**Hand-over after the visit to the small-motor plant**

They wind armatures for small motors and balance them by taking metal off the lamination stack. They want an enclosed two-station armature balancing machine: one station measures the unbalance, the other mills it away. We expect to build 30 a year.

**Rotors**
- First family: stack 50 mm across and 50 long, shaft 10 mm thick and 170 long, about 1 kg.
- Later families weigh up to 3 kg, with shafts 80 to 240 mm long. Parts that touch the rotor may be changed for each family.
- Result: grade G 6.3 at 10,000 rpm, corrected in two planes.

**Work**
- A standing operator loads by hand from the front, with the rotor 1.0 to 1.3 m above the floor.
- Rotors change stations within 3 s.
- The loading door opens only when everything stands still.
- Swarf must be drawn off where it arises. None may reach the measuring side.
- If air or power fails, no rotor may drop and nothing may sink.

**Place**
- Floor space 2.0 m wide by 1.75 m deep, height 2.15 m, with the operator panel turned any way and all doors shut.
- At most 2,800 kg, standing on a plain hall floor without anchors. Other machines run nearby.
- Supply: 400 V three-phase, 4 kW connected, and air at 6 bar.

**Rough handling**
- People lean on the operator panel with 250 N and push on the loading door with 150 N.

The designer's answer:

**What the rotor asks for**

G 6.3 at 10,000 rpm (1,047 rad/s) allows 6.3 / 1,047 = 6 µm of eccentricity. On the 1.05 kg rotor that is 6.3 g·mm, or about 3 g·mm a plane. A slot 6 wide, 15 long and 1 deep removes 6 × 15 × 1 × 0.00785 = 0.7 g, or 17 g·mm at the stack's surface. So 0.18 mm of wrong depth uses up a plane's tolerance, and depth must count from the cutter's first contact.

Measuring needs a soft seat and milling a hard one. The cutter's 250 N on a suspension of 3.8 N/mm would push the rotor 66 mm away. The stations therefore stand apart and share the table and the transfer.

**Choices of layout**

| Question | Taken | Alternative | Why it loses |
|---|---|---|---|
| Transfer | Turning beam, a gripper at each end | One gripper on a linear axis | Both stations are full, so it needs a parking place and three carries |
| Suspension | Soft, 7 Hz | Hard, 75 Hz | At 25 Hz the bridges move 0.45 µm instead of 4 µm, beside a milling spindle |
| Rise | Lift of 60 plus head strokes of 75 | Head strokes alone | Shaft's underside at 1,210; its end swings over the spindle motor, whose top is at 1,235 |
| Table | 60 mm plate | 30 mm plate | An eighth of the bending stiffness |

The column stands between the stations, 265 mm from each. The measuring station lies in front, behind the door, with the rotor at 1,140. The electrics fill the rear of the base behind a bulkhead.

**Measuring on leaf springs**

Each shaft end lies on its own pedestal, so the rotor can sway and yaw and both planes are read. Two leaves of 30 × 0.5, 90 free, give 2 × 12 × 185,000 × 0.3125 / 90³ = 1.9 N/mm a pedestal. With about 0.35 kg moving on each, the first rotor sways at √(3,800 / 1.75) / 2π = 7 Hz and is spun at 25 Hz. A 3 kg rotor loads each leaf with about 10 N; it buckles at π² × 185,000 × 0.3125 / 90² = 70 N.

Pedestals move from 50 to 130 mm either side of the middle for the range of shafts. An iron block on four rubber isolators carries them.

A flat belt with 10 N of tension touches the stack from below. It bends 8° each side and presses with 2 × 10 × sin 8° = 2.8 N. At a friction of 0.5 that drives with 35 Nmm against about 7.5 × 0.3 × 5 = 11 Nmm in the Vs, so the first rotor turns, but 3 kg may slip. Two idlers therefore sit in slots; raised by 8 mm, they bend the belt by 15° each side and press it on with 5.1 N. Light rotors need them lower, or the belt lifts the shaft out.

**Holding the stack against the cutter**

An 80 bore cylinder gives 3,000 N. The bracket's levers of 75 and 112 mm turn this into 2,000 N at the shoe. Shoe and V together bear 4,660 N, so at a friction of 0.15 they hold 700 N along the shaft, against 250 N from the teeth. A soft-tyred wheel between the cheeks turns the rotor to the next cut.

The spindle turns a 100 mm cutter at 480 rpm, which is 150 m/min. Spindle, plunge slide and traverse saddle ride on size 20 ball rails. A suction guard surrounds the cutter; its hose leads through the table to an extractor in the base.

**Axes: need against supply**

| Axis | Need | Given |
|---|---|---|
| Lift, 63 bore, 20 rod | about 52 kg, 510 N | 2,803 mm² × 0.6 = 1,680 N |
| Swivel, half a turn in 1 s | about 1.0 kg m² × 12.6 rad/s² = 13 Nm | 1.27 × 40 × 0.9 = 46 Nm |
| Head, 25 bore, 12 rod | about 5.4 kg, 53 N | 378 mm² × 0.6 = 227 N |
| Grip along the shaft | 3 × 39.5 × 0.265 = 31 N | 4 × 138 × 0.5 = 276 N on nitrile pads |
| Traverse, plunge | 250 N | 1.27 × 2π × 0.9 / 0.005 = 1,400 N |
| Spindle | 250 N at 50 mm, 12.5 Nm | 4.8 × 2.8 × 0.95 = 12.8 Nm; 2% spare, so cutting trials must set the feed |

The 90 mm column slides in two bronze bushes and turns on a pair of 7010 bearings in the lift carriage. A 30 mm rod, 215 mm from the column, keeps the carriage from turning. It must stand parallel to the column, so both table faces are milled.

**Pieces, materials and processes**

At 30 a year, plate, bar and programmed machines suit; apart from the form for the curved panes, no piece needs its own mould or pattern.

| Pieces | Material | Process and what it asks |
|---|---|---|
| Walls, bulkhead, floor, table | S235 | Flame-cut; wall tops milled after welding, table on both faces |
| Block, stand, saddle, slide | Cast iron | Sawn from bar, ground, milled; plain slabs |
| Collar, journal, spindle housing | C45 | Turned in two chuckings |
| Column | C45 | Sawn tube, hardened, ground, chromed |
| Carriage, head plates, bridges | 6061-T6 | Milled from two or more sides |
| Fingers, cheeks, bracket, shoe | 42CrMo4 | Milled |
| V inserts | POM | Milled |
| Hood, covers, panels | DC01 | Laser-cut, bent or rolled, powder-coated |
| Windows | PC | Cut flat; curved panes bent hot over a form |
| Cutter guard | PA12 | Printed; hollow shape with hose spigot, open on top for its lid |

Motors, gearbox, rails, screws, cylinders, grippers, valves, switchgear, the support arm's joints and the extractor are bought.

**Lines through a turning column**

Twelve lines of 4 mm run along the beam, down the column and through the journal's 28 mm bore. The swivel only goes to and fro through 180°, so a hanging loop suffices. Most other cables that cross the table do so in sealed entries; those of the operator panel pass through a notch in its edge.

**When air or power fails**

The lift has a rod lock. Piloted check valves hold heads and clamp, springs hold the grippers shut, and swivel and plunge servos have brakes. A guard relay releases the door's lock at standstill, then cuts only drive torque and valve coils.

**Assembly and service**

1. Weld the base, mill the wall tops, fit feet and extractor, bolt on the table and press in its dowels.
2. Fit collar, lift, carriage and column.
3. Build the cross slide upward, then the spindle, rest and clamp.
4. Build the measuring station on the bench and set it on its isolators.
5. Fit beam and heads, the electrical plate, door, side covers, hood, front and rear panels and operator panel.

The swarf drawer is behind the front service panel. With the guard's lid off, the cutter lifts out.

**Check against the brief**

| Target | Verdict |
|---|---|
| G 6.3, two planes | To be tested |
| Rotors to 3 kg | Carrying: met, leaf 10 N of 70, head 53 N of 227. Spin-up with raised idlers: to be tested |
| Shafts 80 to 240 | Met: half the shaft + 10 = 50 to 130 mm, the pedestals' range |
| Loading height | Met, 1,140 mm in 1,000 to 1,300 |
| Change within 3 s | About 2.4 s from the axis speeds; to be tested |
| Door shut until standstill | To be tested |
| No stray swarf | To be tested; no screen parts the stations yet, and one must go in if chips escape the guard |
| Nothing drops | To be tested with air and power cut |
| Space | Met: 1,814 × 1,585 × 1,943 mm of 2,000 × 1,750 × 2,150, handles and turning panel included |
| 2,800 kg | Met, 2,500 kg; two feet alone would bear 12.3 kN each, rated 15. No anchors: met, 250 N × 1.78 m = 445 Nm tips against about 24,500 × 0.5 = 12,000 |
| Other machines nearby | Not shown: the isolators' stiffness must be chosen from floor vibration measured near 25 Hz |
| 400 V, 4 kW, 6 bar | 400 V and 6 bar met; 4 kW connected missed: rated outputs (spindle 1.5, servos 4 × 0.4 + 0.1, extractor 0.55, 24 V supply 0.24) make 4.0 kW before losses, or 5.7 kW at 70% efficiency. Work needs spindle 250 N × 2.5 m/s = 0.63, two servos at most at once 0.8, extractor 0.55, 24 V supply 0.24, together 2.2 kW, or 3.2 kW drawn, so before release the drives must be limited to keep the whole machine under 4 kW |
| 250 N on the panel | Post: 250 × 859 / 18,100 = 12 MPa; bought joints to be tested |
| 150 N on the door | Stile: met, 150 × 543 / 877 = 93 MPa at the upper screw hole, pushed at the door's top; its S235 bears 235; rail and runners to be tested |

Still open:
- The guard's mouth limits a slot to about 5 mm deep on a 50 mm stack, and to 3 mm where the stack reaches past the mouth's side; the buyer must say what unbalance the wound rotors bring.
- If the slides are not home, a lifted 50 mm stack clears the spindle motor by 15 mm, a 70 mm stack by only 5, so the controller must bar the swing until they are.
- The transformer's 100 Hz hum reaches the base, because its plate is bolted up solid. Whether the isolators and the reading at 25 Hz keep it out must be measured; if not, the transformer needs rubber mounts.

design.py (build123d, millimetres) builds the pieces and their assembly, and ends with product, the parts list, where each made piece names the folder of its shop programs. Its other words: bodies: what moves as one, the first standing still; joins: how the copies of a body hold; joints: a tree, each at 0 in the pose drawn; stops: copies that meet at the end of a range; loops: pins that close a linkage; couples: gears, screws, belts and cables; followers: pushed along until they touch; springs: their two ends; cables: drawn only; order: each copy with the way it comes from, and how far; show: about six seconds of the product at work; along: threaded on before the wire is fixed; yearly: how many are made in a year; spec: the ratings, loads, sizes and flows of such a product; drives: what moves each axis; tools: tool points with their payload. Part 1 of 6:

FILE: design.py
"""Two-station armature balancing machine: measuring station, lift-and-turn transfer, milling station."""

from collections import defaultdict
from contextlib import contextmanager
from math import acos, atan2, cos, degrees, hypot, pi, radians, sin, sqrt, tan

from build123d import *


# ---------------------------------------------------------------- cabinet and hood
SIDE, FRONT, BACK, SKIRT = 610, -650, 650, 80
SHEET, BEND_R, LEAD_IN = 2, 2, 0.5
EDGE_BREAK = 0.25  # the covers' cut edges are brushed off before the powder goes on
NIP = 0.2  # the gap under a piece that clamps a bearing, so that its screws load the rings
SLOT_PLAY, SLOT_FLOAT = 0.04, 1  # a dowel beside a spigot or another dowel lies in a slot: its play across, and its room each way along
JOINT_Z, JOINT_SLOPE = 1120, 6  # the hood joint in front; it falls toward the rear
HOOD_R, HOOD_Y, HOOD_Z = 880, 236, 1060  # the hood's arc and its centre
ROOF = HOOD_Z + HOOD_R
HOOD_FRONT = HOOD_Y - HOOD_R
SEAM_X, CHEEK_T, CHEEK_BORDER = 580, 3, 25
GASKET_T, GASKET_GAP, GASKET_BAND = 3, 2, (3, 11)  # foam behind the side panels, squeezed by a third
HANGER_D, HANGER_HEAD, HANGER_LIFT = 12, 16, 7  # a loose panel hangs by two studs in keyholes, and is lifted off
CORNER_POST_X, CORNER_POST_Z = (500, 575), (1030, 1900)
CORNER_POST_SCREWS = [(540, 1075 + 256 * k) for k in range(4)]
WINDOW_X, WINDOW_ANGLES, WINDOW_CORNER, PANE_T = 495, (2.6, 71.5), 70, 5
HOOD_WELD, RIM_START = 66, 4  # degrees up the arc: the dressed weld between front and roof, and the rims' lower ends
TAPE_T = 1.5  # glazing tape, which lets the panes grow with heat
WINDOW_R = HOOD_R - SHEET - TAPE_T
HATCH_X, HATCH_ANGLE = 172, 25.4  # the loading opening in the window
SIDE_BORDER, SIDE_REAR_BORDER, SIDE_LAP, SIDE_PANE_T = 85, 65, 15, 4
FEED_BLANK = (-105, 1350)  # the right panel stays solid below and in front of this
LATCH_INSET, LATCH_HOLE = 48, 22.3
SIDE_HANDLE_PITCH, FRONT_HANDLE_PITCH = 179, 122
RETURN_Y, CORNER_R = -450, 12
NOTCH_X, NOTCH_DEPTH = 460, 40
PANEL_X, PANEL_Z, PANEL_R, PANEL_LAP = 500, (185, 885), 100, 30
PANEL_SCREWS = [(s * 487, z) for s in (-1, 1) for z in (301, 763)]
PANEL_HANGERS = [(s * 486, 690) for s in (-1, 1)]
FRONT_HANDLES = [(-396, 498), (396, 498)]
SURROUND_SCREWS = [(s * 565, z) for s in (-1, 1) for z in (104, 818)]
PILOT_LAMP = (366, 986)
LAMP_Y, LAMP_Z, LAMP_LENGTH, LAMP_CLIP_X = 300, 1868, 760, 330
FEET = [(s * 565, t * 597) for s in (-1, 1) for t in (-1, 1)]

# ---------------------------------------------------------------- base
TABLE, TABLE_T = 840, 60
UNDERSIDE = TABLE - TABLE_T
TABLE_DOWEL_DEPTH, TABLE_DOWEL_PROUD = 20, 12
BASE_Z, BASE_Y = SKIRT + SHEET, BACK - SHEET
WALL_X, WALL_T = 540, 50
WALL_CLAMP_HOLES = [(y, 680) for y in (-500, 0, 500)]  # hold a wall while its top edge is milled
BULKHEAD_Y, BULKHEAD_T, SILL_H, FLOOR_T = 340, 50, 100, 30
FLOOR_Z = BASE_Z + FLOOR_T
APRON_X = 525
TABLE_SCREWS = [(s * (WALL_X + WALL_T / 2), y) for s in (-1, 1) for y in (-440, -100, 240, 580)]
APRON_SCREWS_X, APRON_SCREW_Z = (-450, -150, 150, 450), 812
FLANGE_X = 568  # the side covers' flanges reach in to here
COVER_SCREW_X, COVER_SCREWS_Y, COVER_SCREWS_Z = 579, (-400, 50, 500), (160, 440, 720)
COVER_LIP, COVER_BRACKETS_Y, COVER_BRACKET_T = 16, (-380, 330), 3
COVER_SKIRT_END = 550  # the lower flange stops short of the rear foot
COVER_BRACKET_SCREWS = [(553, 18), (573, 18)]  # x, and from the bracket's web
REAR_HINGE, REAR_HINGES_Z, REAR_SWING, HINGE_T = (567, 658), (290, 590), 110, 8
HINGE_SCREWS = [[(u, s * 20) for s in (-1, 1)] for u in (15, -42)]  # from the hinge's axis: in the fixed leaf, in the moving leaf
REAR_LATCH, REAR_HANDLE, KEEPER_Y = (-500, 430), (-500, 560), 636
LIFTING_EYES = [(s * 500, y) for s in (-1, 1) for y in (-300, 420)]
CABLE_WAY_X = 400  # notches in the bulkhead
TABLE_PORTS = [(-430, 520), (-330, 520), (300, 520), (-250, -330), (200, -330), (250, 0), (260, -520), (365, 490)]
PORT_D = 50
SUCTION_AT, SUCTION_D, HOSE_D, NOZZLE_PCD, CUFF_LENGTH = (-330, -270), 35, 40, 66, 50  # the swarf's way through the table
EXTRACTOR, EXTRACTOR_Y, DRAWER_Z = (260, 360, 410), -405, (120, 260)  # heights from the floor plate; the drawer clears the sill
EXTRACTOR_SCREWS = [(SUCTION_AT[0] + s * 144, EXTRACTOR_Y + t * 150) for s in (-1, 1) for t in (-1, 1)]

# ---------------------------------------------------------------- loading door
DOOR_X, DOOR_R, DOOR_ANGLE, DOOR_TRAVEL = 180, 865, 26.2, 300
STILE_W, STILE_T = 30, 15
STILE_X = DOOR_X - STILE_W / 2
DOOR_SCREW_ANGLES, DOOR_HANDLE_ANGLES, DOOR_HANDLE_X = (1.5, 24.8), (10.6, 16.4), 158
DOOR_RAIL_Y, DOOR_RAIL_X, DOOR_RAIL_LENGTH, DOOR_CARRIAGE_X = -583, -150, 660, 120
DOOR_FOOT_H, DOOR_FOOT_SCREWS_Z = 40, (11, 29)
SWITCH_BLOCK, SWITCH_BLOCK_SCREWS_X = (150, 44, 56), (20, 110)  # from the shut door's edge
GUARD_SWITCH_SCREWS, TONGUE_SCREWS_X = [(x, s * 15) for x in (45, 135) for s in (-1, 1)], (-22, -8)

# ---------------------------------------------------------------- pendant and arm
SCREEN_AT, PENDANT_TILT = (831, -698, 1597), 13
PENDANT_X, PENDANT_Z, SHELL_DEPTH, SHELL_R = 265, (-315, 183), 48, 20
BOX_X, BOX_STEP, PENDANT_DEPTH = 260, 13, 100
BEZEL, SCREEN = (388, 304), (304, 228)
BEZEL_SCREWS = [(s * 187, t * 120) for s in (-1, 1) for t in (-1, 1)]
PENDANT_POSTS = [(s * 228, z) for s in (-1, 1) for z in (-280, 148)]
BUTTON_PITCH, BUTTON_ROWS, BUTTON_HOLE = 56, (-193, -254), 22.3
ADAPTER_SCREWS = [(s * 36, z) for s in (-1, 1) for z in (-280, -210)]
POST_X, POST_Y, ARM_Z, ARM_TUBE, SOCKET = 831, -562, 800, 50, 75
ELBOW_TOP, COUPLING_Z, COUPLING_TOP = 916, 1141, 1232
ELBOW_SCREWS = [(-12, 900), (12, 900), (0, 868)]  # y, z
COUPLING_SCREWS_Z = (1158, 1196)
ARM_SCREWS_X, ARM_WALL, SPIDER_T, MOUTH_Z, MOUTH_D = (655, 762), 10, 6, -245, 36
ARM_FLANGE_SCREWS = [(POST_Y + s * 50, z) for s in (-1, 1) for z in (794, 826)]
BULB, BULB_LENGTH, BULB_R, BULB_DROP, BULB_GROOVES = 164, 179, 50, 12, (95, 125)
PENDANT_SWING = 90

# ---------------------------------------------------------------- transfer
COLUMN_Y, COLUMN_D, COLUMN_BORE, COLUMN_Z, COLUMN_PCD = -135, 90, 64, (550, 1392), 77
COLUMN_SEAT, COLUMN_SEAT_DEPTH, COLUMN_DOWEL_ANGLE, SEAT_DOWEL_Y = 65, 8, 30, 62  # ground seats in both ends
COLLAR_D, COLLAR_H, COLLAR_PCD, BUSH_D, BUSH_H, WIPER_H = 115, 220, 144, 100, 50, 8
COLLAR_DOWELS = [(-COLLAR_PCD / 2, 0), (COLLAR_PCD / 2, 0)]
LIFT_RANGE, HEAD_STROKE, JAW_STROKE = (-35, 25), 75, 15
REACH, BEAM, BEAM_HALF, SLOT_X, SEAT_T = 265, 60, 224, 15, 16
BEAM_Z = COLUMN_Z[1] + SEAT_T + BEAM / 2
SEAT_SCREWS = [(s * SLOT_X, t * 62) for s in (-1, 1) for t in (-1, 1)]
BEAM_PORT_Y = 12
HEAD_Z, HEAD_BODY, HEAD_ROD_X, HEAD_PLATE_T, HEAD_PLATE_TOP = 1394, (93, 42, 123), 32, 20, 96
HEAD_SCREWS = [(s * 17, z) for s in (-1, 1) for z in (18, 70)]
CHECK_VALVE_X, THROTTLES_Z = 36, (14, 98)
ADAPTER_Z, ADAPTER_SCREW_X, GRIPPER = (-23, -13), 16, (120, 46, 45)
GRIPPER_SCREWS = [(s * 48, t * 17) for s in (-1, 1) for t in (-1, 1)]
GRIPPER_FACE_SCREWS = [(s * 42, -57) for s in (-1, 1)]
JAW_Z, JAW_X, JAW_HALF, FINGER_SCREW_X = -70, 44, 22, 17.5
FINGER_T, FINGER_VEE, FINGER_VEE_DEPTH, PAD_T, RACK_Y = 14, 130, 6.5, 1.5, 5
CARRIAGE_Z, CARRIAGE_T, LIFT_CYLINDER_X, GUIDE_X, GUIDE_D = 480, 40, -125, -215, 30
GUIDE_SPIGOT, FLOAT_LENGTH = 25, 40
LIFT_SCREW_PITCH, RING_PCD, WHEEL_PCD, BUSHING_PCD, GEARBOX_PCD = 56.5, 98, 39, 60, 52
MODULE, WHEEL_TEETH, PINION_TEETH, GEAR_W, BACKLASH, GEARBOX_RATIO = 2, 70, 28, 18, 0.08, 16
PINION_X = MODULE * (WHEEL_TEETH + PINION_TEETH) / 2
GEARBOX_SEAT, GEARBOX_LENGTH, DOG_R, BUFFER_ANGLES = 16, 80, 52, (76, 284)

# ---------------------------------------------------------------- stations, mostly
ROTOR_Z, STACK_D, STACK_L, JOURNAL_D, ROTOR_HALF = 1140, 50, 50, 10, 85
MEASURE_Y, MILL_Y = COLUMN_Y - REACH, COLUMN_Y + REACH
ISOLATOR_H, BLOCK = 30, (260, 300, 80)
BLOCK_TOP = TABLE + ISOLATOR_H + BLOCK[2]
ISOLATORS = [(s * 105, t * 130) for s in (-1, 1) for t in (-1, 1)]
PEDESTAL_Y, PEDESTAL_ROWS_Y, PEDESTAL_SCREW_X, PEDESTAL_ROW = 95, (50, 70, 90, 110, 130), 54, 2  # set from 50 to 130, for shafts of 80 to 240
GROOVE, GUIDE_PIN_Y = (8.05, 5), 14
BRIDGE, BRIDGE_Z, BRIDGE_PLAY = (70, 46, 16), 120, 2  # heights in this station count from the block's top
SPRING_T, SPRING_W, SPRING_FOOT_H, SOLE_T, SPRING_SCREW_Y, BAR_T = 0.5, 30, 30, 12, 10, 5
SPRING_SCREWS_Z = (SPRING_FOOT_H - BRIDGE[2] / 2, BRIDGE_Z + BRIDGE[2] / 2)
SUPPORT_Y, SUPPORT_T, SUPPORT_SCREW_X, INSERT_T, INSERT_SCREW, STOP_SCREW = -20, 10, 11, 4, (9, 29), (12, 12)  # from a pedestal's middle, outward
PICKUP_X, PICKUP_SCREW, POST_SCREW_Y = 87, 16, 12
BELT_W, BELT_T, BELT_PLATE_Y, BELT_PLATE_T, SERVO_SINK = 8, 1, 9, 16, 6  # the belt runs under the middle of the stack
BELT_PLATE_SCREWS_X = (-100, -25, 75)
IDLER_D, PULLEY_D, PULLEY_HUB = 36, 84, (30, 6)  # pulley and idlers turn at 0.6 and 1.4 times the rotor's speed, clear of its signal
IDLERS, PULLEY_AT, IDLER_SLOT = [(-70, 155), (70, 155), (-30, 60)], (-140, 120), (-10, 16)  # two are set to the stack's diameter, the third is sprung
ARM_PIVOT, ARM_LEG, ARM_Y, ARM_T, ARM_SWING = (30, 60), 35, -9, 8, 12
BELT_SPRING = {"wire": 1, "outer": 10, "active_coils": 24, "free_length": 41, "fitted_length": 70}  # 16 N, for 10 N in the belt
SENSOR_SIDE, SENSOR_AIM_Y = 22, -15  # a beam's distance from its rod; it meets the stack beside finger and belt
SLOT_SENSOR_POST, SLOT_SENSOR_Z = (118, -12), 1172
SENSOR_POST, SENSORS_Z = (-328, -462), (1232, 1272)
MILL_SENSOR_POST, MILL_SENSOR_Z = (125, 55), 1185

RAIL_H, RAIL_PITCH, CARRIAGE_HOLES = 30, 60, (36, 32)
STAND_X, STAND_W, STAND_Y, STAND_T = -225, 210, (-45, 315), 30
STAND_SCREWS = [(s * 90, y) for s in (-1, 1) for y in (10, 145, 280)]
STAND_DOWELS = [(STAND_X - 90, 75), (STAND_X + 90, 215)]
RAIL_DOWELS = [(s * 100, 13) for s in (-1, 1)]  # along and beside the leading rail of a pair, which is pushed against them
TRAVERSE_RAIL_X, TRAVERSE_RAIL_LENGTH, TRAVERSE_CARRIAGE_Y, TRAVERSE_RANGE = 60, 340, 48, (-60, 60)
SADDLE_Z = TABLE + STAND_T + RAIL_H
SADDLE_X, SADDLE_HALF, SADDLE_T = (-420, -80), 90, 40
PLUNGE_RAIL_Y, PLUNGE_RAIL_LENGTH, PLUNGE_CARRIAGES_X, PLUNGE_RANGE = 65, 280, (-290, -200), (-13, 50)
SLIDE_Z = SADDLE_Z + SADDLE_T + RAIL_H
SLIDE_X, SLIDE_T, HEAD_T = (-352, -52), 60, 20
LEAD, SCREW_RISE, CHANNEL_W, CHANNEL_DEPTH = 5, 5, 72, 20  # the ball screw lies 5 above the rails' seat
THRUST_AT, THRUST_SCREW_Y, NUT_AT, NUT_PCD = 62.5, 23, 192, 38  # along the screw, from the motor plate
NUT_BLOCK_SCREWS = [(s * 11, t * 23) for s in (-1, 1) for t in (-1, 1)]
STOP_BLOCK, STOP_HORN, STOP_BLOCK_SCREWS, BUFFER_Y, BUFFER_H = (28, 70, 15), 12, [(20, -12), (20, 12)], 29, 8
WAY_COVER_LENGTH, WAY_COVER_DROP, WAY_COVER_SCREWS = 130, 28, [(-80, -18), (80, -18)]
COUPLING_SET_Z = (20, 42.5)
MOTOR_PLATE_T, MOTOR_PLATE_SCREWS = 12, [(s * 48, z) for s in (-1, 1) for z in (-13, -27)]
SERVO_PCD, SMALL_SERVO_PCD, SPINDLE_MOTOR_PCD = 70, 46, 115
SPINDLE_X, SPINDLE_BELT_CENTRES, SPINDLE_PULLEYS = -107, 185.3, (20, 56)  # belt 565-5M
SPINDLE_MOTOR_X = SPINDLE_X - SPINDLE_BELT_CENTRES
SPINDLE_Z = SLIDE_Z + SLIDE_T + HEAD_T  # heights on the spindle count from the head's top
SPINDLE_PCD, CAP_PCD, SPINDLE_BEARINGS_Z, CUTTER_D, CUTTER_W = 86, 60, (-10, 47), 100, 6
BELT_TAKE_UP = 2  # the spindle motor slides so far each way
HEAD_BOLTS = [(x, s * y) for x, y in ((-338, 65), (-250, 65), (-66, 79)) for s in (-1, 1)]
HEAD_DOWELS, SIGHT_HOLE = [(-290, -66), (-200, 66)], (-185, 32)
JACK_X, JACK_Z, JACK_SCREWS = -215, 6, [(0, -12), (0, 12)]
GUARD_R, GUARD_WALL, GUARD_FRONT, GUARD_Z, GUARD_MOUTH = 59, 3, 47, (77, 121), (45, 80, 100)  # from the spindle's axis; the mouth's half width and heights
GUARD_SCREWS = [(x, s * 72) for x in (-6, 20) for s in (-1, 1)]
GUARD_LID_SCREWS = [(-60, 20), (38, -63), (38, 63)]
ARBOR_KEYWAY = 2.1  # DIN 138: 24.1 over the keyway of a bore of 22
REST_X, REST_GAP, CHEEK_W, CHEEK_Z = (30, 108), 19, 16, 965
STACK_STOP_SCREWS, STACK_STOP_KNEE, STACK_STOP_FLARE = [(36, 1108), (50, 1090)], 1136, 20
REST_SCREWS = [(x, s * 56) for x in (47, 91) for s in (-1, 1)]
REST_DOWELS = [(69, -58), (69, 58)]
CHEEK_BOLTS, CHEEK_DOWELS = [(x, 988) for x in (45, 69, 93)], [(40, 1002), (98, 977)]
PIVOT, TAIL, CLAMP_STROKE, CLAMP_SWING, SHOE_ANGLE, SHOE_T = (85, 1045), 75, 50, 30, 70, 10
CLAMP_SCREW_PITCH, CLAMP_BODY = 72, 64 + CLAMP_STROKE
CLAMP_SHUT = 2 * TAIL * tan(radians(CLAMP_SWING / 2))  # the shoe meets the stack with 10 of the stroke in hand
CLAMP_VALVE_AT = (290, MILL_Y)
CLAMP_OVER = 7.5  # degrees that the bracket goes on without a rotor
INDEX_D = 44
INDEX_Z = ROTOR_Z - (STACK_D + INDEX_D) / 2 + 0.8  # the soft tyre stands 0.8 proud of the V: it carries the rotor until the clamp shuts

# ---------------------------------------------------------------- air and electrics, mostly
SERVICE_Y, SERVICE_X, SERVICE_TOP = 618, (170, 450), 1335
SERVICE_SCREWS = [(x, 595) for x in (200, 310, 420)]
VALVES_AT, REGULATOR_AT, IO_AT, AIR_INLET = (358, 1172), (238, 1188), (320, 1286), (100, 960)
MOUNT_H, MOUNT_FLATS, MOUNT_STUD, MOUNT_THREAD, PLATE_T = 15, 13, 12, 11, 5
PLATE_Y = BULKHEAD_Y + BULKHEAD_T + MOUNT_H + PLATE_T
PLATE_X, PLATE_Z = 510, (130, 690)
PLATE_MOUNTS = [(s * 485, z) for s in (-1, 1) for z in (155, 665)]
DRIVES_AT = [(-420 + 70 * k, 560) for k in range(5)]
INVERTER_AT, FILTER_AT, TRANSFORMER_AT, BOARD_AT = (-40, 560), (400, 540), (380, 260), (170, 560)
DIN_X, DIN_LENGTH, DIN_Z, DIN_SCREWS_X = -100, 700, (370, 210), (-335, 0, 335)
BOARD, BOARD_HOLES = (100, 70), [(s * 45, t * 30) for s in (-1, 1) for t in (-1, 1)]
SWITCH_AT, FAN_AT, OUTLET_AT, INLET_AT = (470, 700), (-380, 250), (180, 640), (470, 150)
PLATE_EARTH, BASE_EARTH, REAR_EARTH, HOOD_EARTH, ARM_PORT_D = (275, 200), (525, 200), (400, 200), (520, 930), 25
VALVE_PITCH, VALVE_COUNT = 22, 7

UP, DOWN, LEFT, RIGHT, FORE, AFT = (0, 0, 1), (0, 0, -1), (-1, 0, 0), (1, 0, 0), (0, -1, 0), (0, 1, 0)
FACING = {UP: (0, 0, 0), DOWN: (180, 0, 0), FORE: (90, 0, 0), AFT: (-90, 0, 0), RIGHT: (0, 90, 0), LEFT: (0, -90, 0)}
# thread: pitch, clearance hole, counterbore, cap screw's head
METRIC = {3: (0.5, 3.4, 6.5, 5.5), 4: (0.7, 4.5, 8, 7), 5: (0.8, 5.5, 10, 8.5), 6: (1, 6.6, 11, 10), 8: (1.25, 9, 15, 13),
          10: (1.5, 11, 18, 16), 12: (1.75, 13.5, 20, 18), 16: (2, 17.5, 25, 24), 20: (2.5, 22, 33, 30)}


# ================================================================ modelling aids
def at(x=0, y=0, z=0, way=UP, turn=0):
    """A place whose own z points the given way, turned about that z."""
    return Location((x, y, z), FACING[way]) * Rot(0, 0, turn)


def polar(r, angle, centre=(0, 0)):
    return centre[0] + r * cos(radians(angle)), centre[1] + r * sin(radians(angle))


def ring(pcd, count, start=0, centre=(0, 0)):
    return [polar(pcd / 2, start + 360 * k / count, centre) for k in range(count)]


def grid(dx, dy, centre=(0, 0)):
    return [(centre[0] + s * dx / 2, centre[1] + t * dy / 2) for s in (-1, 1) for t in (-1, 1)]


def spots(points, level, way=UP):
    """Places on the face at that level which looks the given way; points are the two other coordinates, in order."""
    k = [abs(v) for v in way].index(1)
    return [at(*p[:k], level, *p[k:], way=way) for p in points]


def outline(points):
    """A face from corners (u, v) or (u, v, radius)."""
    edges, n = [], len(points)
    ends = []
    for k, p in enumerate(points):
        here, before, after = (Vector(*q[:2]) for q in (p, points[k - 1], points[(k + 1) % n]))
        if len(p) < 3 or not p[2]:
            ends.append((here, here))
            continue
        a, b = (before - here).normalized(), (after - here).normalized()
        half = acos(a.dot(b)) / 2
        ends.append((here + a * (p[2] / tan(half)), here + b * (p[2] / tan(half))))
        edges.append(Edge.make_three_point_arc(ends[-1][0], here + (a + b).normalized() * (p[2] / sin(half) - p[2]), ends[-1][1]))
    edges += [Edge.make_line(ends[k - 1][1], ends[k][0]) for k in range(n) if (ends[k - 1][1] - ends[k][0]).length > 1e-6]
    face = Face(Wire.combine(edges)[0])
    return face if face.normal_at().Z > 0 else -face


def rect(u0, u1, v0, v1, r=0):
    return outline([(u0, v0, r), (u1, v0, r), (u1, v1, r), (u0, v1, r)])


def disc(d, centre=(0, 0)):
    return Face(Wire.make_circle(d / 2, Plane((*centre, 0))))


def slot(a, b, w):
    """A round-ended slot between two centres."""
    length, angle = hypot(b[0] - a[0], b[1] - a[1]), degrees(atan2(b[1] - a[1], b[0] - a[0]))
    return Pos(*a) * Rot(0, 0, angle) * rect(-w / 2, length + w / 2, -w / 2, w / 2, w / 2)


def strip(points, t):
    """The section of a bent sheet: points run along one face, with the radius of that face; the sheet lies to their left."""
    ways = [(Vector(*b[:2]) - Vector(*a[:2])).normalized() for a, b in zip(points, points[1:])]
    other = []
    for p, a, b in zip(points, [ways[0], *ways], [*ways, ways[-1]]):
        q = Vector(*p[:2]) + Vector(-a.Y - b.Y, a.X + b.X) * (t / (1 + a.dot(b)))
        other.append((q.X, q.Y, (p[2] - t if a.cross(b).Z > 0 else p[2] + t) if len(p) > 2 else 0))
    return outline([*points, *other[::-1]])


def pad(sketch, start, end, axis="Z", mode=Mode.ADD):
    """Extrudes a sketch along an axis; the sketch shows (x, y) for Z, (x, z) for Y and (y, z) for X."""
    plane, way = {"Z": (Plane.XY.offset(start), UP), "Y": (Plane.XZ.offset(-start), AFT), "X": (Plane.YZ.offset(start), RIGHT)}[axis]
    extrude([plane * f for f in sketch.faces()], amount=abs(end - start), dir=Vector(way) * (1 if end > start else -1), mode=mode)


def cut(sketch, start, end, axis="Z"):
    pad(sketch, start, end, axis, Mode.SUBTRACT)


def turned(profile, place=Location(), mode=Mode.ADD):
    """Revolves (diameter, z) corners about the z of a place."""
    add(place * Solid.revolve(Plane.XZ * outline([(d / 2, z) for d, z in profile]), 360, Axis.Z), mode=mode)


def bore(places, *steps, point=False, lead=0):
    """Stepped holes (diameter, depth) into the faces at these places, with a lead-in and the drill's point if asked."""
    profile, top = [(0, 0), (steps[0][0] + 2 * lead, 0)] if lead else [(0, 0)], lead
    for d, depth in steps:
        profile += [(d, -top), (d, -depth)]
        top = depth
    profile.append((0, -top - (steps[-1][0] / 2 / tan(radians(59)) if point else 0)))
    tool = Solid.revolve(Plane.XZ * outline([(d / 2, z) for d, z in profile]), 360, Axis.Z)
    add([p * tool for p in places], mode=Mode.SUBTRACT)


def clearance(places, size, depth, sunk=0):
    """Clearance holes for a screw size, counterbored so deep."""
    bore(places, *([(METRIC[size][2], sunk)] if sunk else []), (METRIC[size][1], depth))


def tapped(places, size, depth, through=False):
    pitch = METRIC[size][0]
    bore(places, (size, depth)) if through else bore(places, (size, depth), (round(size - pitch, 1), depth + 3 * pitch), point=True)


def dowelled(places, d, depth):
    """Blind holes, reamed so deep for dowels."""
    bore(places, (d, depth), (d - 0.2, depth + 0.5), point=True)


def dowel_slot(pair, d):
    """The slot for the second of two locators. It points at the first, so that it sets the angle and leaves their distance free."""
    first, second = pair
    angle = degrees(atan2(second[1] - first[1], second[0] - first[0]))
    return slot(polar(-SLOT_FLOAT, angle, second), polar(SLOT_FLOAT, angle, second), d + SLOT_PLAY)


def keyhole(u, v):
    """The opening in which a hanger stud rests at this point."""
    return slot((u, v + 0.25), (u, v + HANGER_LIFT), HANGER_D + 0.5) + disc(HANGER_HEAD + 1, (u, v + HANGER_LIFT))


def cut_edges(sheet, t):
    """The edges of a sheet's outline and of its windows, on both faces."""
    walls = [f for f in sheet.faces() if 2 * f.area < t * sum(e.length for e in f.edges())]
    raw = [e for f in walls for e in f.edges()]
    rims = [w for f in sheet.faces() if f not in walls for w in (f.outer_wire(), *(w for w in f.inner_wires() if w.length > 600))]
    return [e for w in rims for e in w.edges() if e in raw]


def break_edges(sheet, size, t=SHEET, only=lambda edge: True):
    """Breaks a sheet's cut edges; with a size of 0 it stays as the laser leaves it."""
    if size:
        chamfer([e for e in cut_edges(sheet, t) if only(e)], size)


def flange(a, b, outward, inward, length, t=SHEET, r=BEND_R, edge=0):
    """Folds a flange square off the edge a-b of a sheet's outer face; length is over the outside, and its cut edges are broken by edge."""
    a, b, outward, inward = map(Vector, (a, b, outward, inward))
    section = strip([(0, 0), (r + t, 0, r + t), (r + t, length)], t)
    leg = Solid.extrude(Plane(a, outward, outward.cross(inward)) * section, b - a)
    add(leg.chamfer(edge, None, [e for e in cut_edges(leg, t) if (e.center() - a).dot(outward) > 0.01]) if edge else leg)


def keyway(d, w, depth, start, end):
    """A hub's keyway toward +x."""
    cut(rect(0, d / 2 + depth, -w / 2, w / 2), start, end)


def involute(teeth):
    """A spur gear's outline with a tooth on +x."""
    pitch, tip, root = MODULE * teeth / 2, MODULE * (teeth / 2 + 1), MODULE * (teeth / 2 - 1.25)
    base, inv = pitch * cos(radians(20)), lambda a: tan(a) - a
    half = lambda r: degrees((pi * MODULE / 2 - BACKLASH) / (2 * pitch) + inv(radians(20)) - inv(acos(min(base / r, 1))))
    radii = [root + (tip - root) * k / 4 for k in range(5)]
    edges = []
    for a in (360 * k / teeth for k in range(teeth)):
        rise, fall, nxt = [polar(r, a - half(r)) for r in radii], [polar(r, a + half(r)) for r in radii[::-1]], a + 360 / teeth
        edges += [Edge.make_spline([Vector(*p) for p in rise]), Edge.make_line(rise[-1], fall[0]),
                  Edge.make_spline([Vector(*p) for p in fall]), Edge.make_line(fall[-1], polar(root, nxt - half(root)))]
    return Face(Wire(edges))


def joint_z(y):
    return JOINT_Z - (y - FRONT) * tan(radians(JOINT_SLOPE))


def on_arc(x, r, angle):
    """A place on the hood's arc, z outward; angle 0 is in front."""
    return Pos(x, HOOD_Y, HOOD_Z) * Rot(90 - angle, 0, 0) * Pos(0, 0, r)


def arc_sheet(r, t, low, angle):
    """The section (y, z) of a sheet that rises straight from z = low and then follows the hood's arc."""
    corner = (HOOD_Y - r, HOOD_Z + r * tan(radians(angle / 2)), r)
    return strip([polar(r, 180 - angle, (HOOD_Y, HOOD_Z)), corner, (HOOD_Y - r, low)], t)


def roof_sheet(low, angle):
    """The section (y, z) of a sheet that rises at the rear from z = low, forms the roof, and follows the arc down to that angle."""
    corner = (HOOD_Y - HOOD_R * tan(radians(45 - angle / 2)), ROOF, HOOD_R)
    return strip([(BACK, low), (BACK, ROOF, BEND_R + SHEET), corner, polar(HOOD_R, 180 - angle, (HOOD_Y, HOOD_Z))], SHEET)


def arc_window(x, angles, corner):
    """An opening cut square through the hood's arc."""
    block = Solid.revolve(on_arc(0, HOOD_R, angles[0]) * Rot(90, 0, 0) * rect(-x, x, -20, 20), angles[1] - angles[0], Axis((0, HOOD_Y, HOOD_Z), LEFT))
    return block.fillet(corner, [e for e in block.edges() if abs(e.length - 40) < 0.01]) if corner else block


def side_shape(border, rear=None, r=0):
    """The hood's side (y, z), so far inside its edge."""
    radius, y1 = HOOD_R - border, BACK - (border if rear is None else rear)
    low = lambda y: joint_z(y) + 1.5 + border
    shape = (disc(2 * radius, (HOOD_Y, HOOD_Z)) & rect(FRONT - 9, HOOD_Y, 0, ROOF + 9)) + rect(HOOD_Y, y1, 900, HOOD_Z + radius)
    face = (shape & outline([(FRONT - 9, low(FRONT - 9)), (BACK + 9, low(BACK + 9)), (BACK + 9, ROOF + 9), (FRONT - 9, ROOF + 9)])).faces()[0]
    return face.fillet_2d(r, [v for v in face.vertices() if abs(v.X - HOOD_Y) > 1]) if r else face


# ================================================================ base
def make_side_wall():
    with BuildPart() as wall:
        pad(rect(-BASE_Y, BASE_Y, BASE_Z, UNDERSIDE) - rect(-330, 70, 260, 560, 60), -WALL_T / 2, WALL_T / 2, "X")
        middle = WALL_X + WALL_T / 2
        tapped(spots([(0, y) for x, y in TABLE_SCREWS if x > 0], UNDERSIDE), 16, 35)
        tapped(spots([(0, y) for x, y in FEET if x > 0], BASE_Z, DOWN), 20, 50)
        tapped(spots([(s * (COVER_SCREW_X - middle), y) for s in (-1, 1) for y in COVER_SCREWS_Y], BASE_Z, DOWN), 6, 14)
        tapped(spots([(s * (COVER_SCREW_X - middle), z) for s in (-1, 1) for z in COVER_SCREWS_Z], BASE_Y, AFT), 6, 14)
        tapped(spots([(s * (REAR_HINGE[0] + u - middle), z + v) for s in (-1, 1) for z in REAR_HINGES_Z for u, v in HINGE_SCREWS[0]], BASE_Y, AFT), 5, 13)
        bore([at(WALL_T / 2, KEEPER_Y, REAR_LATCH[1], RIGHT)], (8, WALL_T))
        clearance(spots(WALL_CLAMP_HOLES, WALL_T / 2, RIGHT), 8, WALL_T)
        tapped(spots([(0, SURROUND_SCREWS[0][1])], -BASE_Y, FORE), 6, 14)
    return wall.part


def make_bulkhead():
    """Stops short of the table, which lies on the milled edges of the walls alone."""
    with BuildPart() as wall:
        ways = [rect(s * CABLE_WAY_X - 80, s * CABLE_WAY_X + 80, UNDERSIDE - 85, UNDERSIDE + 40, 20) for s in (-1, 1)]
        pad(rect(-WALL_X, WALL_X, FLOOR_Z, UNDERSIDE - 2) - ways, 0, BULKHEAD_T, "Y")
        tapped(spots(PLATE_MOUNTS, BULKHEAD_T, AFT), 8, 16)
        tapped(spots([BASE_EARTH], BULKHEAD_T, AFT), 5, 10)
    return wall.part


def make_sill():
    with BuildPart() as sill:
        pad(rect(-WALL_X, WALL_X, 0, SILL_H), 0, WALL_T, "Y")
    return sill.part


def make_floor_plate():
    with BuildPart() as plate:
        pad(rect(-WALL_X, WALL_X, WALL_T - BASE_Y, BASE_Y) - disc(100, (SUCTION_AT[0], EXTRACTOR_Y)), 0, FLOOR_T)  # the extractor blows out below
        tapped(spots(EXTRACTOR_SCREWS, FLOOR_T), 8, 18)
    return plate.part


def rail_holes(length):
    count = (length + 20) // RAIL_PITCH
    return [RAIL_PITCH * (k - (count - 1) / 2) for k in range(count)]


DOOR_STOP_X = -DOOR_X - DOOR_TRAVEL - 15
DOOR_STOP_SCREWS = [(DOOR_STOP_X, DOOR_RAIL_Y + v) for v in (-12, 12)] + [(DOOR_X + u, DOOR_RAIL_Y) for u in SWITCH_BLOCK_SCREWS_X]
CLAMP_AT = (PIVOT[0] + TAIL, MILL_Y)
COVER_BRACKETS = {side: [at(0, y, TABLE, turn=90 - 90 * side) for y in COVER_BRACKETS_Y] for side in (-1, 1)}
COVER_FOOT_SCREWS = {side: [(side * x, y + side * v) for y in COVER_BRACKETS_Y for x, v in COVER_BRACKET_SCREWS] for side in (-1, 1)}
TABLE_DOWELS = [(u, COLUMN_Y + v) for u, v in COLLAR_DOWELS] + STAND_DOWELS + [(u, MILL_Y + v) for u, v in REST_DOWELS]


def make_table():
    """Stress-relieved; both faces are milled, flat and parallel within 0.05. The guide rod's seat and the dowel holes are square to the top."""
    x, y = SIDE - SHEET, HOOD_FRONT + SHEET
    right = [(APRON_X + 5, y), (APRON_X + 5, -BASE_Y), (x - 14, -BASE_Y), (x, -BASE_Y + 14)]
    notch = [(x, POST_Y - 18), (490, POST_Y - 18, 18), (490, POST_Y + 18, 18), (x, POST_Y + 18)]  # way for the pendant's cable
    with BuildPart() as table:
        pad(outline([*right, *notch, (x, BASE_Y - 4), (x - 4, BASE_Y), (4 - x, BASE_Y), (-x, BASE_Y - 4), *((-u, v) for u, v in right[::-1])]), -TABLE_T, 0)
        for s in (-1, 1):  # room for the side covers' lips
            cut(rect(s * (SIDE - COVER_LIP - 2), s * SIDE, RETURN_Y - 8, RETURN_Y + 12), -TABLE_T, 0)
        bore(spots(TABLE_PORTS, 0), (PORT_D, TABLE_T))
        bore([at(0, COLUMN_Y)], (COLLAR_D + 3, TABLE_T))
        dowelled(spots(TABLE_DOWELS, 0), 8, TABLE_DOWEL_DEPTH + 2.5)
        bore([at(*SUCTION_AT)], (SUCTION_D, TABLE_T))
        clearance(spots(TABLE_SCREWS, 0), 16, TABLE_T)
        clearance(spots(grid(LIFT_SCREW_PITCH, LIFT_SCREW_PITCH, (LIFT_CYLINDER_X, COLUMN_Y)), 0), 8, TABLE_T)
        bore([at(GUIDE_X, COLUMN_Y)], (GUIDE_SPIGOT, TABLE_T))
        tapped(spots(LIFTING_EYES, 0), 16, 30)
        tapped(spots(ring(COLLAR_PCD, 6, 30, (0, COLUMN_Y)), 0), 10, 20)
        tapped(spots([(STAND_X + u, v) for u, v in STAND_SCREWS] + [(u, MILL_Y + v) for u, v in REST_SCREWS] + [SENSOR_POST, MILL_SENSOR_POST], 0), 10, 20)
        tapped(spots([(u, MEASURE_Y + v) for u, v in ISOLATORS] + grid(CLAMP_SCREW_PITCH, CLAMP_SCREW_PITCH, CLAMP_AT), 0), 8, 20)
        tapped(spots([(DOOR_RAIL_X + u, DOOR_RAIL_Y) for u in rail_holes(DOOR_RAIL_LENGTH)], 0), 5, 14)
        tapped(spots(DOOR_STOP_SCREWS + SERVICE_SCREWS + COVER_FOOT_SCREWS[-1] + COVER_FOOT_SCREWS[1] + [CLAMP_VALVE_AT], 0), 6, 16)
        tapped(spots(ring(NOZZLE_PCD, 3, 60, SUCTION_AT), 0) + spots(ring(NOZZLE_PCD, 3, 60, SUCTION_AT), -TABLE_T, DOWN), 5, 14)
        tapped(spots([(u, APRON_SCREW_Z - TABLE) for u in APRON_SCREWS_X], y, FORE), 6, 14)
        tapped(spots([(u, APRON_SCREW_Z - TABLE) for u in APRON_SCREWS_X], BASE_Y, AFT), 6, 14)
        tapped(spots([(u, z - TABLE) for u, z in SURROUND_SCREWS if z > UNDERSIDE], -BASE_Y, FORE), 6, 14)
        tapped(spots([(v, z - TABLE) for v, z in ARM_FLANGE_SCREWS], x, RIGHT), 8, 20)
    return table.part


def make_foot():
    with BuildPart() as foot:
        turned([(0, 0), (64, 0), (66, 3), (66, 10), (56, 18), (30, 24), (26, 30), (20, 32), (20, 120), (0, 120)])
    return foot.part


# ================================================================ covers
def make_surround(edge=EDGE_BREAK):
    top, opening_x = JOINT_Z + 1, PANEL_X - PANEL_LAP
    with BuildPart() as surround:
        pad(strip([(-SIDE, RETURN_Y), (-SIDE, FRONT, CORNER_R), (SIDE, FRONT, CORNER_R), (SIDE, RETURN_Y)], SHEET), SKIRT, JOINT_Z)
        cut(outline([(FRONT + CORNER_R, JOINT_Z), (RETURN_Y, joint_z(RETURN_Y)), (RETURN_Y, top), (FRONT + CORNER_R, top)]), -SIDE, SIDE, "X")
        wide, low = NOTCH_X + NOTCH_DEPTH, JOINT_Z - NOTCH_DEPTH
        cut(outline([(-wide, JOINT_Z), (-NOTCH_X, low, 8), (NOTCH_X, low, 8), (wide, JOINT_Z)]), FRONT, FRONT + SHEET, "Y")
        z0, z1, r = PANEL_Z[0] + PANEL_LAP, PANEL_Z[1] - PANEL_LAP, PANEL_R - PANEL_LAP
        cut(outline([(-opening_x, z0, 10), (opening_x, z0, 10), (opening_x, z1, r), (-opening_x, z1, r)]), FRONT, FRONT + SHEET, "Y")
        bore(spots(PANEL_SCREWS, FRONT, FORE), (6.4, SHEET))
        for p in PANEL_HANGERS:
            cut(keyhole(*p), FRONT, FRONT + SHEET, "Y")
        clearance(spots(SURROUND_SCREWS, FRONT, FORE), 6, SHEET)
        bore(spots([PILOT_LAMP], FRONT, FORE), (16.2, SHEET))
        clearance(spots(ARM_FLANGE_SCREWS, SIDE, RIGHT), 8, SHEET)
        bore([at(SIDE, POST_Y, ARM_Z, RIGHT)], (ARM_PORT_D, SHEET))
        break_edges(surround, edge)
    return surround.part


def make_service_panel(edge=EDGE_BREAK):
    with BuildPart() as panel:
        pad(outline([(-PANEL_X, PANEL_Z[0], 3), (PANEL_X, PANEL_Z[0], 3), (PANEL_X, PANEL_Z[1], PANEL_R), (-PANEL_X, PANEL_Z[1], PANEL_R)]), -SHEET, 0, "Y")
        clearance(spots(PANEL_SCREWS, 0, AFT), 5, SHEET)
        clearance(spots([(x, z + s * FRONT_HANDLE_PITCH / 2) for x, z in FRONT_HANDLES for s in (-1, 1)], 0, AFT), 6, SHEET)
        break_edges(panel, edge)
    return panel.part


def side_cover(side, edge):
    x, inward, bend = side * SIDE, (-side, 0, 0), BEND_R + SHEET
    y0, y1, z0 = RETURN_Y + 1 + bend, BACK - bend, SKIRT + bend
    top = lambda y: joint_z(y) - bend
    with BuildPart() as cover:
        pad(outline([(y0, z0), (y1, z0), (y1, top(y1)), (y0, top(y0))]), x, x - side * SHEET, "X")
        flange((x, y0, z0 + 2), (x, y0, top(y0) - 2), FORE, inward, COVER_LIP, edge=edge)
        flange((x, y0 + 2, z0), (x, COVER_SKIRT_END, z0), DOWN, inward, SIDE - FLANGE_X, edge=edge)
        if edge:
            chamfer([e for e in cover.edges().filter_by(Axis.Y) if e.center().Y > COVER_SKIRT_END and e.center().Z < z0 + 1], edge)
        flange((x, y1, z0), (x, y1, top(y1) - 2), AFT, inward, SIDE - FLANGE_X, edge=edge)
        flange((x, y0 + 2, top(y0 + 2)), (x, y1 - 2, top(y1 - 2)), (0, sin(radians(JOINT_SLOPE)), cos(radians(JOINT_SLOPE))), inward, 25, edge=edge)
        clearance(spots([(side * COVER_SCREW_X, y) for y in COVER_SCREWS_Y], SKIRT, DOWN), 6, SHEET)
        clearance(spots([(side * COVER_SCREW_X, z) for z in COVER_SCREWS_Z], BACK, AFT), 6, SHEET)
        if side > 0:
            clearance(spots([(REAR_HINGE[0] + u, z + v) for z in REAR_HINGES_Z for u, v in HINGE_SCREWS[0]], BACK, AFT), 5, SHEET)
    return cover.part


def make_left_cover(edge=EDGE_BREAK):
    return side_cover(-1, edge)


def make_right_cover(edge=EDGE_BREAK):
    return side_cover(1, edge)


def make_cover_bracket():
    """Welded inside a side cover and screwed to the table, so that the cover's top stands firm."""
    x0, x1, t = WALL_X, SIDE - SHEET, COVER_BRACKET_T
    with BuildPart() as bracket:
        pad(outline([(x0, 2 * t), (x1, 2 * t), (x1, 160), (x1 - 20, 160, 5), (x0, 25, 10)]), 0, t, "Y")
        flange((x0, 0, 2 * t), (x1 - 3, 0, 2 * t), DOWN, AFT, 30, t, t)
        clearance(spots(COVER_BRACKET_SCREWS, t), 6, t)
    return bracket.part


def make_hanger_stud():
    with BuildPart() as stud:
        turned([(0, 0), (HANGER_D, 0), (HANGER_D, 6.5), (HANGER_HEAD, 6.5), (HANGER_HEAD, 7.5), (HANGER_HEAD - 2, 8.5), (0, 8.5)])
    return stud.part


def make_rear_panel(edge=EDGE_BREAK):
    with BuildPart() as panel:
        pad(rect(2 - FLANGE_X, FLANGE_X - 2, BASE_Z, UNDERSIDE + 4, 3), 0, SHEET, "Y")
        bore(spots([(REAR_HINGE[0] + u, z + v) for z in REAR_HINGES_Z for u, v in HINGE_SCREWS[1]], SHEET, AFT), (6.4, SHEET))
        clearance(spots([(REAR_HANDLE[0], REAR_HANDLE[1] + s * FRONT_HANDLE_PITCH / 2) for s in (-1, 1)], SHEET, AFT), 6, SHEET)
        clearance(spots([REAR_EARTH], SHEET, AFT), 5, SHEET)
        for x, z in (FAN_AT, OUTLET_AT):
            cut(rect(x - 62.5, x + 62.5, z - 62.5, z + 62.5, 3), 0, SHEET, "Y")
            bore(spots(grid(138, 138, (x, z)), SHEET, AFT), (5.4, SHEET))
        bore(spots([SWITCH_AT, REAR_LATCH], SHEET, AFT), (BUTTON_HOLE, SHEET))
        bore(spots([INLET_AT], SHEET, AFT), (25.3, SHEET))
        break_edges(panel, edge)
    return panel.part

def make_hinge():
    """The fixed leaf, about the hinge's axis; its lug stops the open panel."""
    with BuildPart() as leaf:
        pad(rect(7.5, 25, -HINGE_T, 0), -30, 30)
        pad(rect(0, 10, -HINGE_T, 0) + disc(14) + outline([(0, 0), (9, 0), (9, 15), polar(16, 180 - REAR_SWING)]) - disc(6.06), -10, 10)
        clearance(spots(HINGE_SCREWS[0], 0, AFT), 5, HINGE_T)
    return leaf.part


def make_hinge_leaf():
    with BuildPart() as leaf:
        pad(rect(-52, -8.5, -HINGE_T, 0), -30, 30)
        for s in (-1, 1):
            pad(rect(-9, -1, 2 - HINGE_T, 0) + disc(14), s * 10.1, s * 30)
        pad(disc(6), -11, 11)
        clearance(spots(HINGE_SCREWS[1], 0, AFT), 5, HINGE_T)
    return leaf.part


def make_rear_latch():
    with BuildPart() as latch:
        turned([(12.06, -17.9), (22, -17.9), (22, 0), (28, 0), (28, 2), (24, 5), (17.1, 5), (17.1, -2), (12.06, -2)])
        add(Solid.revolve(Plane.XZ * rect(6, 8.5, -12, -8), 120, Axis.Z), mode=Mode.SUBTRACT)  # a quarter turn for the spindle's stop
    return latch.part


CAM_FACE = KEEPER_Y - 4 - BACK


def make_rear_latch_spindle():
    with BuildPart() as spindle:
        turned([(0, CAM_FACE), (12, CAM_FACE), (12, -1.95), (17, -1.95), (17, 1), (0, 1)])
        pad(rect(-4, 4, -4, 4, 0.5), 1, 5)  # square insert for the key
        pad(rect(-4, 4, -4, 4, 0.5), CAM_FACE - 3.5, CAM_FACE)
        add(Solid.revolve(Plane.XZ * rect(5, 8.4, -11.9, -8.1), 30, Axis.Z))
        bore([at(z=CAM_FACE - 3.5, way=DOWN)], (5, 13))
    return spindle.part


def make_rear_latch_cam():
    """Shuts behind the keeper in the side wall."""
    with BuildPart() as cam:
        pad(rect(-35, 9, -9, 9, 5) - rect(-4.03, 4.03, -4.03, 4.03), CAM_FACE - 4, CAM_FACE)
    return cam.part


# ================================================================ hood
def unwelded(edge):
    """Whether an edge of the hood's skin lies clear of its seams: those with the rims, and the one between front and roof."""
    x, y, z = edge.center()
    return abs(x) < SEAM_X - 1 and abs(degrees(atan2(z - HOOD_Z, HOOD_Y - y)) - HOOD_WELD) > 0.01


def make_hood_front(edge=EDGE_BREAK):
    with BuildPart() as front:
        pad(arc_sheet(HOOD_R, SHEET, UNDERSIDE + 6, HOOD_WELD), -SEAM_X, SEAM_X, "X")
        for s in (-1, 1):  # the apron passes between the table's ears
            cut(rect(s * APRON_X, s * SIDE, UNDERSIDE, TABLE + 10), FRONT, HOOD_FRONT + SHEET, "Y")
        add(arc_window(WINDOW_X, WINDOW_ANGLES, WINDOW_CORNER), mode=Mode.SUBTRACT)
        clearance(spots([(x, APRON_SCREW_Z) for x in APRON_SCREWS_X], HOOD_FRONT, FORE), 6, SHEET)
        bore(spots([PILOT_LAMP], HOOD_FRONT, FORE), (30, SHEET))
        break_edges(front, edge, only=unwelded)
    return front.part


def make_hood_roof(edge=EDGE_BREAK):
    with BuildPart() as roof:
        pad(roof_sheet(UNDERSIDE + 6, HOOD_WELD), -SEAM_X, SEAM_X, "X")
        add(arc_window(WINDOW_X, WINDOW_ANGLES, WINDOW_CORNER), mode=Mode.SUBTRACT)
        for s in (-1, 1):  # room for the side covers' flanges
            cut(rect(s * (FLANGE_X - 2), s * SIDE, UNDERSIDE, joint_z(BACK) + 4), BASE_Y, BACK, "Y")
        clearance(spots([(x, APRON_SCREW_Z) for x in APRON_SCREWS_X], BACK, AFT), 6, SHEET)
        clearance(spots([(s * LAMP_CLIP_X, LAMP_Y) for s in (-1, 1)], ROOF), 6, SHEET)
        clearance(spots([HOOD_EARTH, *((s * x, z) for s in (-1, 1) for x, z in CORNER_POST_SCREWS)], BACK, AFT), 5, SHEET)
        bore(spots([AIR_INLET], BACK, AFT), (16.2, SHEET))
        break_edges(roof, edge, only=unwelded)
    return roof.part


def corner_post(side):
    (x0, x1), (z0, z1), bend = CORNER_POST_X, CORNER_POST_Z, BEND_R + SHEET
    with BuildPart() as post:
        pad(rect(side * x0, side * (x1 - bend), z0, z1), BASE_Y - SHEET, BASE_Y, "Y")
        flange((side * (x1 - bend), BASE_Y, z0), (side * (x1 - bend), BASE_Y, z1), (side, 0, 0), FORE, 25)
        clearance(spots([(side * x, z) for x, z in CORNER_POST_SCREWS], BASE_Y, AFT), 5, SHEET)
    return post.part


def make_left_post():
    return corner_post(-1)


def make_right_post():
    return corner_post(1)


CHEEK_X = SIDE - SHEET - GASKET_GAP  # the cheeks' outer face
RIM_W = CHEEK_X - CHEEK_T - SEAM_X
SIDE_HANGERS = [polar(HOOD_R - 30, 112, (HOOD_Y, HOOD_Z)), (560, ROOF - 30)]  # y, z


def make_hood_rim():
    with BuildPart() as rim:
        pad(roof_sheet(joint_z(BACK) + 2, RIM_START), -RIM_W / 2, RIM_W / 2, "X")
    return rim.part


def make_hood_cheek(edge=EDGE_BREAK):
    with BuildPart() as cheek:
        pad(side_shape(0) - side_shape(CHEEK_BORDER, r=10), -CHEEK_T / 2, CHEEK_T / 2, "X")
        for y, z in SIDE_HANGERS:
            pad(disc(38, (y, z + 3)), -CHEEK_T / 2, CHEEK_T / 2, "X")
            cut(keyhole(y, z), -CHEEK_T / 2, CHEEK_T / 2, "X")
        break_edges(cheek, edge, CHEEK_T)
    return cheek.part


def make_gasket():
    with BuildPart() as gasket:
        pad(side_shape(GASKET_BAND[0], r=3) - side_shape(GASKET_BAND[1], r=3), -GASKET_T / 2, GASKET_T / 2, "X")
    return gasket.part


def make_window():
    with BuildPart() as pane:
        pad(arc_sheet(WINDOW_R, PANE_T, HOOD_Z - 20, WINDOW_ANGLES[1] + 2), -WINDOW_X - 25, WINDOW_X + 25, "X")
        add(arc_window(HATCH_X, (WINDOW_ANGLES[0] - 0.4, HATCH_ANGLE), 6), mode=Mode.SUBTRACT)
    return pane.part


def make_window_tape():
    with BuildPart() as tape:
        pad(arc_sheet(HOOD_R - SHEET, TAPE_T, HOOD_Z - 5, WINDOW_ANGLES[1] + 1.8), -WINDOW_X - 23, WINDOW_X + 23, "X")
        add(arc_window(WINDOW_X + 3, (WINDOW_ANGLES[0] - 0.5, WINDOW_ANGLES[1] + 0.2), WINDOW_CORNER + 3), mode=Mode.SUBTRACT)
    return tape.part


# y, z and the way that the cam points
LATCHES = [(435, ROOF - LATCH_INSET, 90), (*polar(HOOD_R - LATCH_INSET, 123, (HOOD_Y, HOOD_Z)), 123),
           *((y, joint_z(y) + LATCH_INSET, -90 - JOINT_SLOPE) for y in (490, -376))]
SIDE_HANDLES = [(132, joint_z(132) + 46, -JOINT_SLOPE), (140, 1888, 5)]  # y, z, slope


def side_opening(side, lap=0):
    shape = side_shape(SIDE_BORDER - lap, SIDE_REAR_BORDER - lap, 20)
    return shape - rect(FRONT, FEED_BLANK[0] - lap, 900, FEED_BLANK[1] - lap, 10) if side > 0 else shape


def side_panel(side, edge):
    with BuildPart() as panel:
        pad(side_shape(0, r=3) - side_opening(side), -SHEET / 2, SHEET / 2, "X")
        bore(spots([p[:2] for p in LATCHES], SHEET / 2, RIGHT), (LATCH_HOLE, SHEET))
        clearance(spots([polar(s * SIDE_HANDLE_PITCH / 2, a, (y, z)) for y, z, a in SIDE_HANDLES for s in (-1, 1)], SHEET / 2, RIGHT), 6, SHEET)
        break_edges(panel, edge)
    return panel.part


def make_left_panel(edge=EDGE_BREAK):
    return side_panel(-1, edge)


def make_right_panel(edge=EDGE_BREAK):
    return side_panel(1, edge)


def side_pane(side):
    with BuildPart() as pane:
        pad(side_opening(side, SIDE_LAP), -SIDE_PANE_T / 2, SIDE_PANE_T / 2, "X")
    return pane.part


def make_left_pane():
    return side_pane(-1)


def make_right_pane():
    return side_pane(1)


def make_side_tape(side):
    with BuildPart() as tape:
        pad(side_opening(side, SIDE_LAP) - side_opening(side, 2), -TAPE_T / 2, TAPE_T / 2, "X")
    return tape.part


def make_latch():
    with BuildPart() as latch:
        turned([(0, -26), (22, -26), (22, 0), (28, 0), (28, 2), (24, 5), (17, 5), (17, 1), (0, 1)])
        pad(rect(-4, 4, -4, 4, 0.5), 1, 5)  # square insert for the key
    return latch.part


def make_latch_cam():
    with BuildPart() as cam:
        pad(outline(ring(30, 6, 30)), -10, 0)
        pad(outline([(0, -9), (44, -9, 5), (44, 9, 5), (0, 9)]), -GASKET_GAP - CHEEK_T - 4, -GASKET_GAP - CHEEK_T)
        bore([at()], (22, 10))
    return cam.part


def make_handle(pitch):
    half, high = pitch / 2 + 14, 45
    with BuildPart() as handle:
        pad(outline([(-half, 0), (26 - half, 0), (30 - half, high - 15, 5), (half - 30, high - 15, 5), (half - 26, 0), (half, 0),
                     (half, 22, 6), (half - 18, high, 8), (18 - half, high, 8), (-half, 22, 6)]), -13, 13, "Y")
        fillet([e for f in handle.faces().filter_by(Axis.Y) for e in f.edges() if e.center().Z > 0.1], 2.5)
        bore(spots([(s * pitch / 2, 0) for s in (-1, 1)], 0, DOWN), (6, 14))
    return handle.part


def make_lamp():
    with BuildPart() as lamp:
        pad(disc(36), -LAMP_LENGTH / 2, LAMP_LENGTH / 2, "X")
        for x in (-LAMP_CLIP_X, LAMP_CLIP_X):
            pad(rect(x - 8, x + 8, -8, 8, 3), 10, ROOF - SHEET - LAMP_Z)
            bore([at(x, 0, ROOF - SHEET - LAMP_Z)], (6, 20))
    return lamp.part


def make_pilot_lamp():
    with BuildPart() as lamp:
        turned([(0, -30), (16, -30), (16, 0), (20, 0), (20, 3), (16, 7), (0, 8)])
    return lamp.part


def make_ring_nut(d):
    with BuildPart() as nut:
        pad(outline(ring(d + 9, 8)), 0, 6)
        bore([at(z=6)], (d, 6))
    return nut.part


# ================================================================ loading door
DOOR_FOOT_Z = TABLE + RAIL_H
STILE_R = DOOR_R - PANE_T
STILE_Y = HOOD_Y - STILE_R + STILE_T  # the stiles' inner face


def make_door_pane():
    with BuildPart() as pane:
        pad(arc_sheet(DOOR_R, PANE_T, HOOD_Z - 20, DOOR_ANGLE), -DOOR_X, DOOR_X, "X")
        bore([on_arc(s * STILE_X, DOOR_R + 1, a) for s in (-1, 1) for a in DOOR_SCREW_ANGLES], (5, PANE_T + 2))
        bore([on_arc(DOOR_HANDLE_X, DOOR_R + 1, a) for a in DOOR_HANDLE_ANGLES], (5, PANE_T + 2))
    return pane.part


def stile(handle):
    with BuildPart() as bar:
        pad(arc_sheet(STILE_R, STILE_T, DOOR_FOOT_Z, DOOR_ANGLE), -STILE_W / 2, STILE_W / 2, "X")
        bore([on_arc(0, STILE_R + 1, a) for a in DOOR_SCREW_ANGLES], (4, STILE_T + 2))
        clearance(spots([(0, DOOR_FOOT_Z + z) for z in DOOR_FOOT_SCREWS_Z], STILE_Y, AFT), 6, STILE_T)
        if handle:
            bore([on_arc(DOOR_HANDLE_X - STILE_X, STILE_R + 1, a) for a in DOOR_HANDLE_ANGLES], (4, STILE_T + 2))
    return bar.part


def make_left_stile():
    return stile(False)


def make_right_stile():
    return stile(True)


def make_door_foot():
    half = DOOR_RAIL_Y - STILE_Y
    with BuildPart() as foot:
        pad(rect(-DOOR_X, DOOR_X, -half, half), 0, DOOR_FOOT_H)
        clearance(spots([p for s in (-1, 1) for p in grid(*CARRIAGE_HOLES, (s * DOOR_CARRIAGE_X, 0))], DOOR_FOOT_H), 5, DOOR_FOOT_H, DOOR_FOOT_H - 14)
        tapped(spots([(s * STILE_X, z) for s in (-1, 1) for z in DOOR_FOOT_SCREWS_Z], -half, FORE), 6, 14)
        tapped(spots([(DOOR_X + u, 0) for u in TONGUE_SCREWS_X], DOOR_FOOT_H), 5, 11)
    return foot.part


def make_door_handle():
    legs = [on_arc(0, DOOR_R, a) for a in DOOR_HANDLE_ANGLES]
    with BuildPart() as handle:
        with BuildLine() as bow:
            FilletPolyline(*((p * Pos(0, 0, h)).position for p, h in ((legs[0], 0), (legs[0], 36), (legs[1], 36), (legs[1], 0))), radius=14)
        sweep(legs[0] * disc(13), bow.wire())
        clearance([p * at(z=45) for p in legs], 4, 45, 39)
    return handle.part


def make_door_stop():
    with BuildPart() as stop:
        pad(rect(-15, 15, -22, 22, 3), 0, 50)
        clearance(spots([(0, -12), (0, 12)], 50), 6, 50, 36)
    return stop.part


def make_switch_block():
    """Stops the shut door, and carries the guard switch clear of its knocks."""
    length, w, h = SWITCH_BLOCK
    with BuildPart() as block:
        pad(rect(0, length, -w / 2, w / 2, 3), 0, h)
        clearance(spots([(x, 0) for x in SWITCH_BLOCK_SCREWS_X], h), 6, h, h - 14)
        tapped(spots(GUARD_SWITCH_SCREWS, h), 5, 13)
    return block.part


def make_guard_switch():
    entry = DOOR_FOOT_Z + DOOR_FOOT_H - TABLE - SWITCH_BLOCK[2]
    with BuildPart() as switch:
        pad(rect(5, 145, -20, 20, 3), 0, 40)
        pad(disc(14, (0, 20)), 145, 160, "X")
        cut(rect(5, 38, -11, 11), entry - 1, entry + 4)
        clearance(spots(GUARD_SWITCH_SCREWS, 40), 5, 40)
    return switch.part


def make_switch_tongue():
    with BuildPart() as tongue:
        pad(rect(-30, 35, -10, 10, 3) - rect(18, 28, -5, 5), 0, 3)
        clearance(spots([(x, 0) for x in TONGUE_SCREWS_X], 3), 5, 3)
    return tongue.part
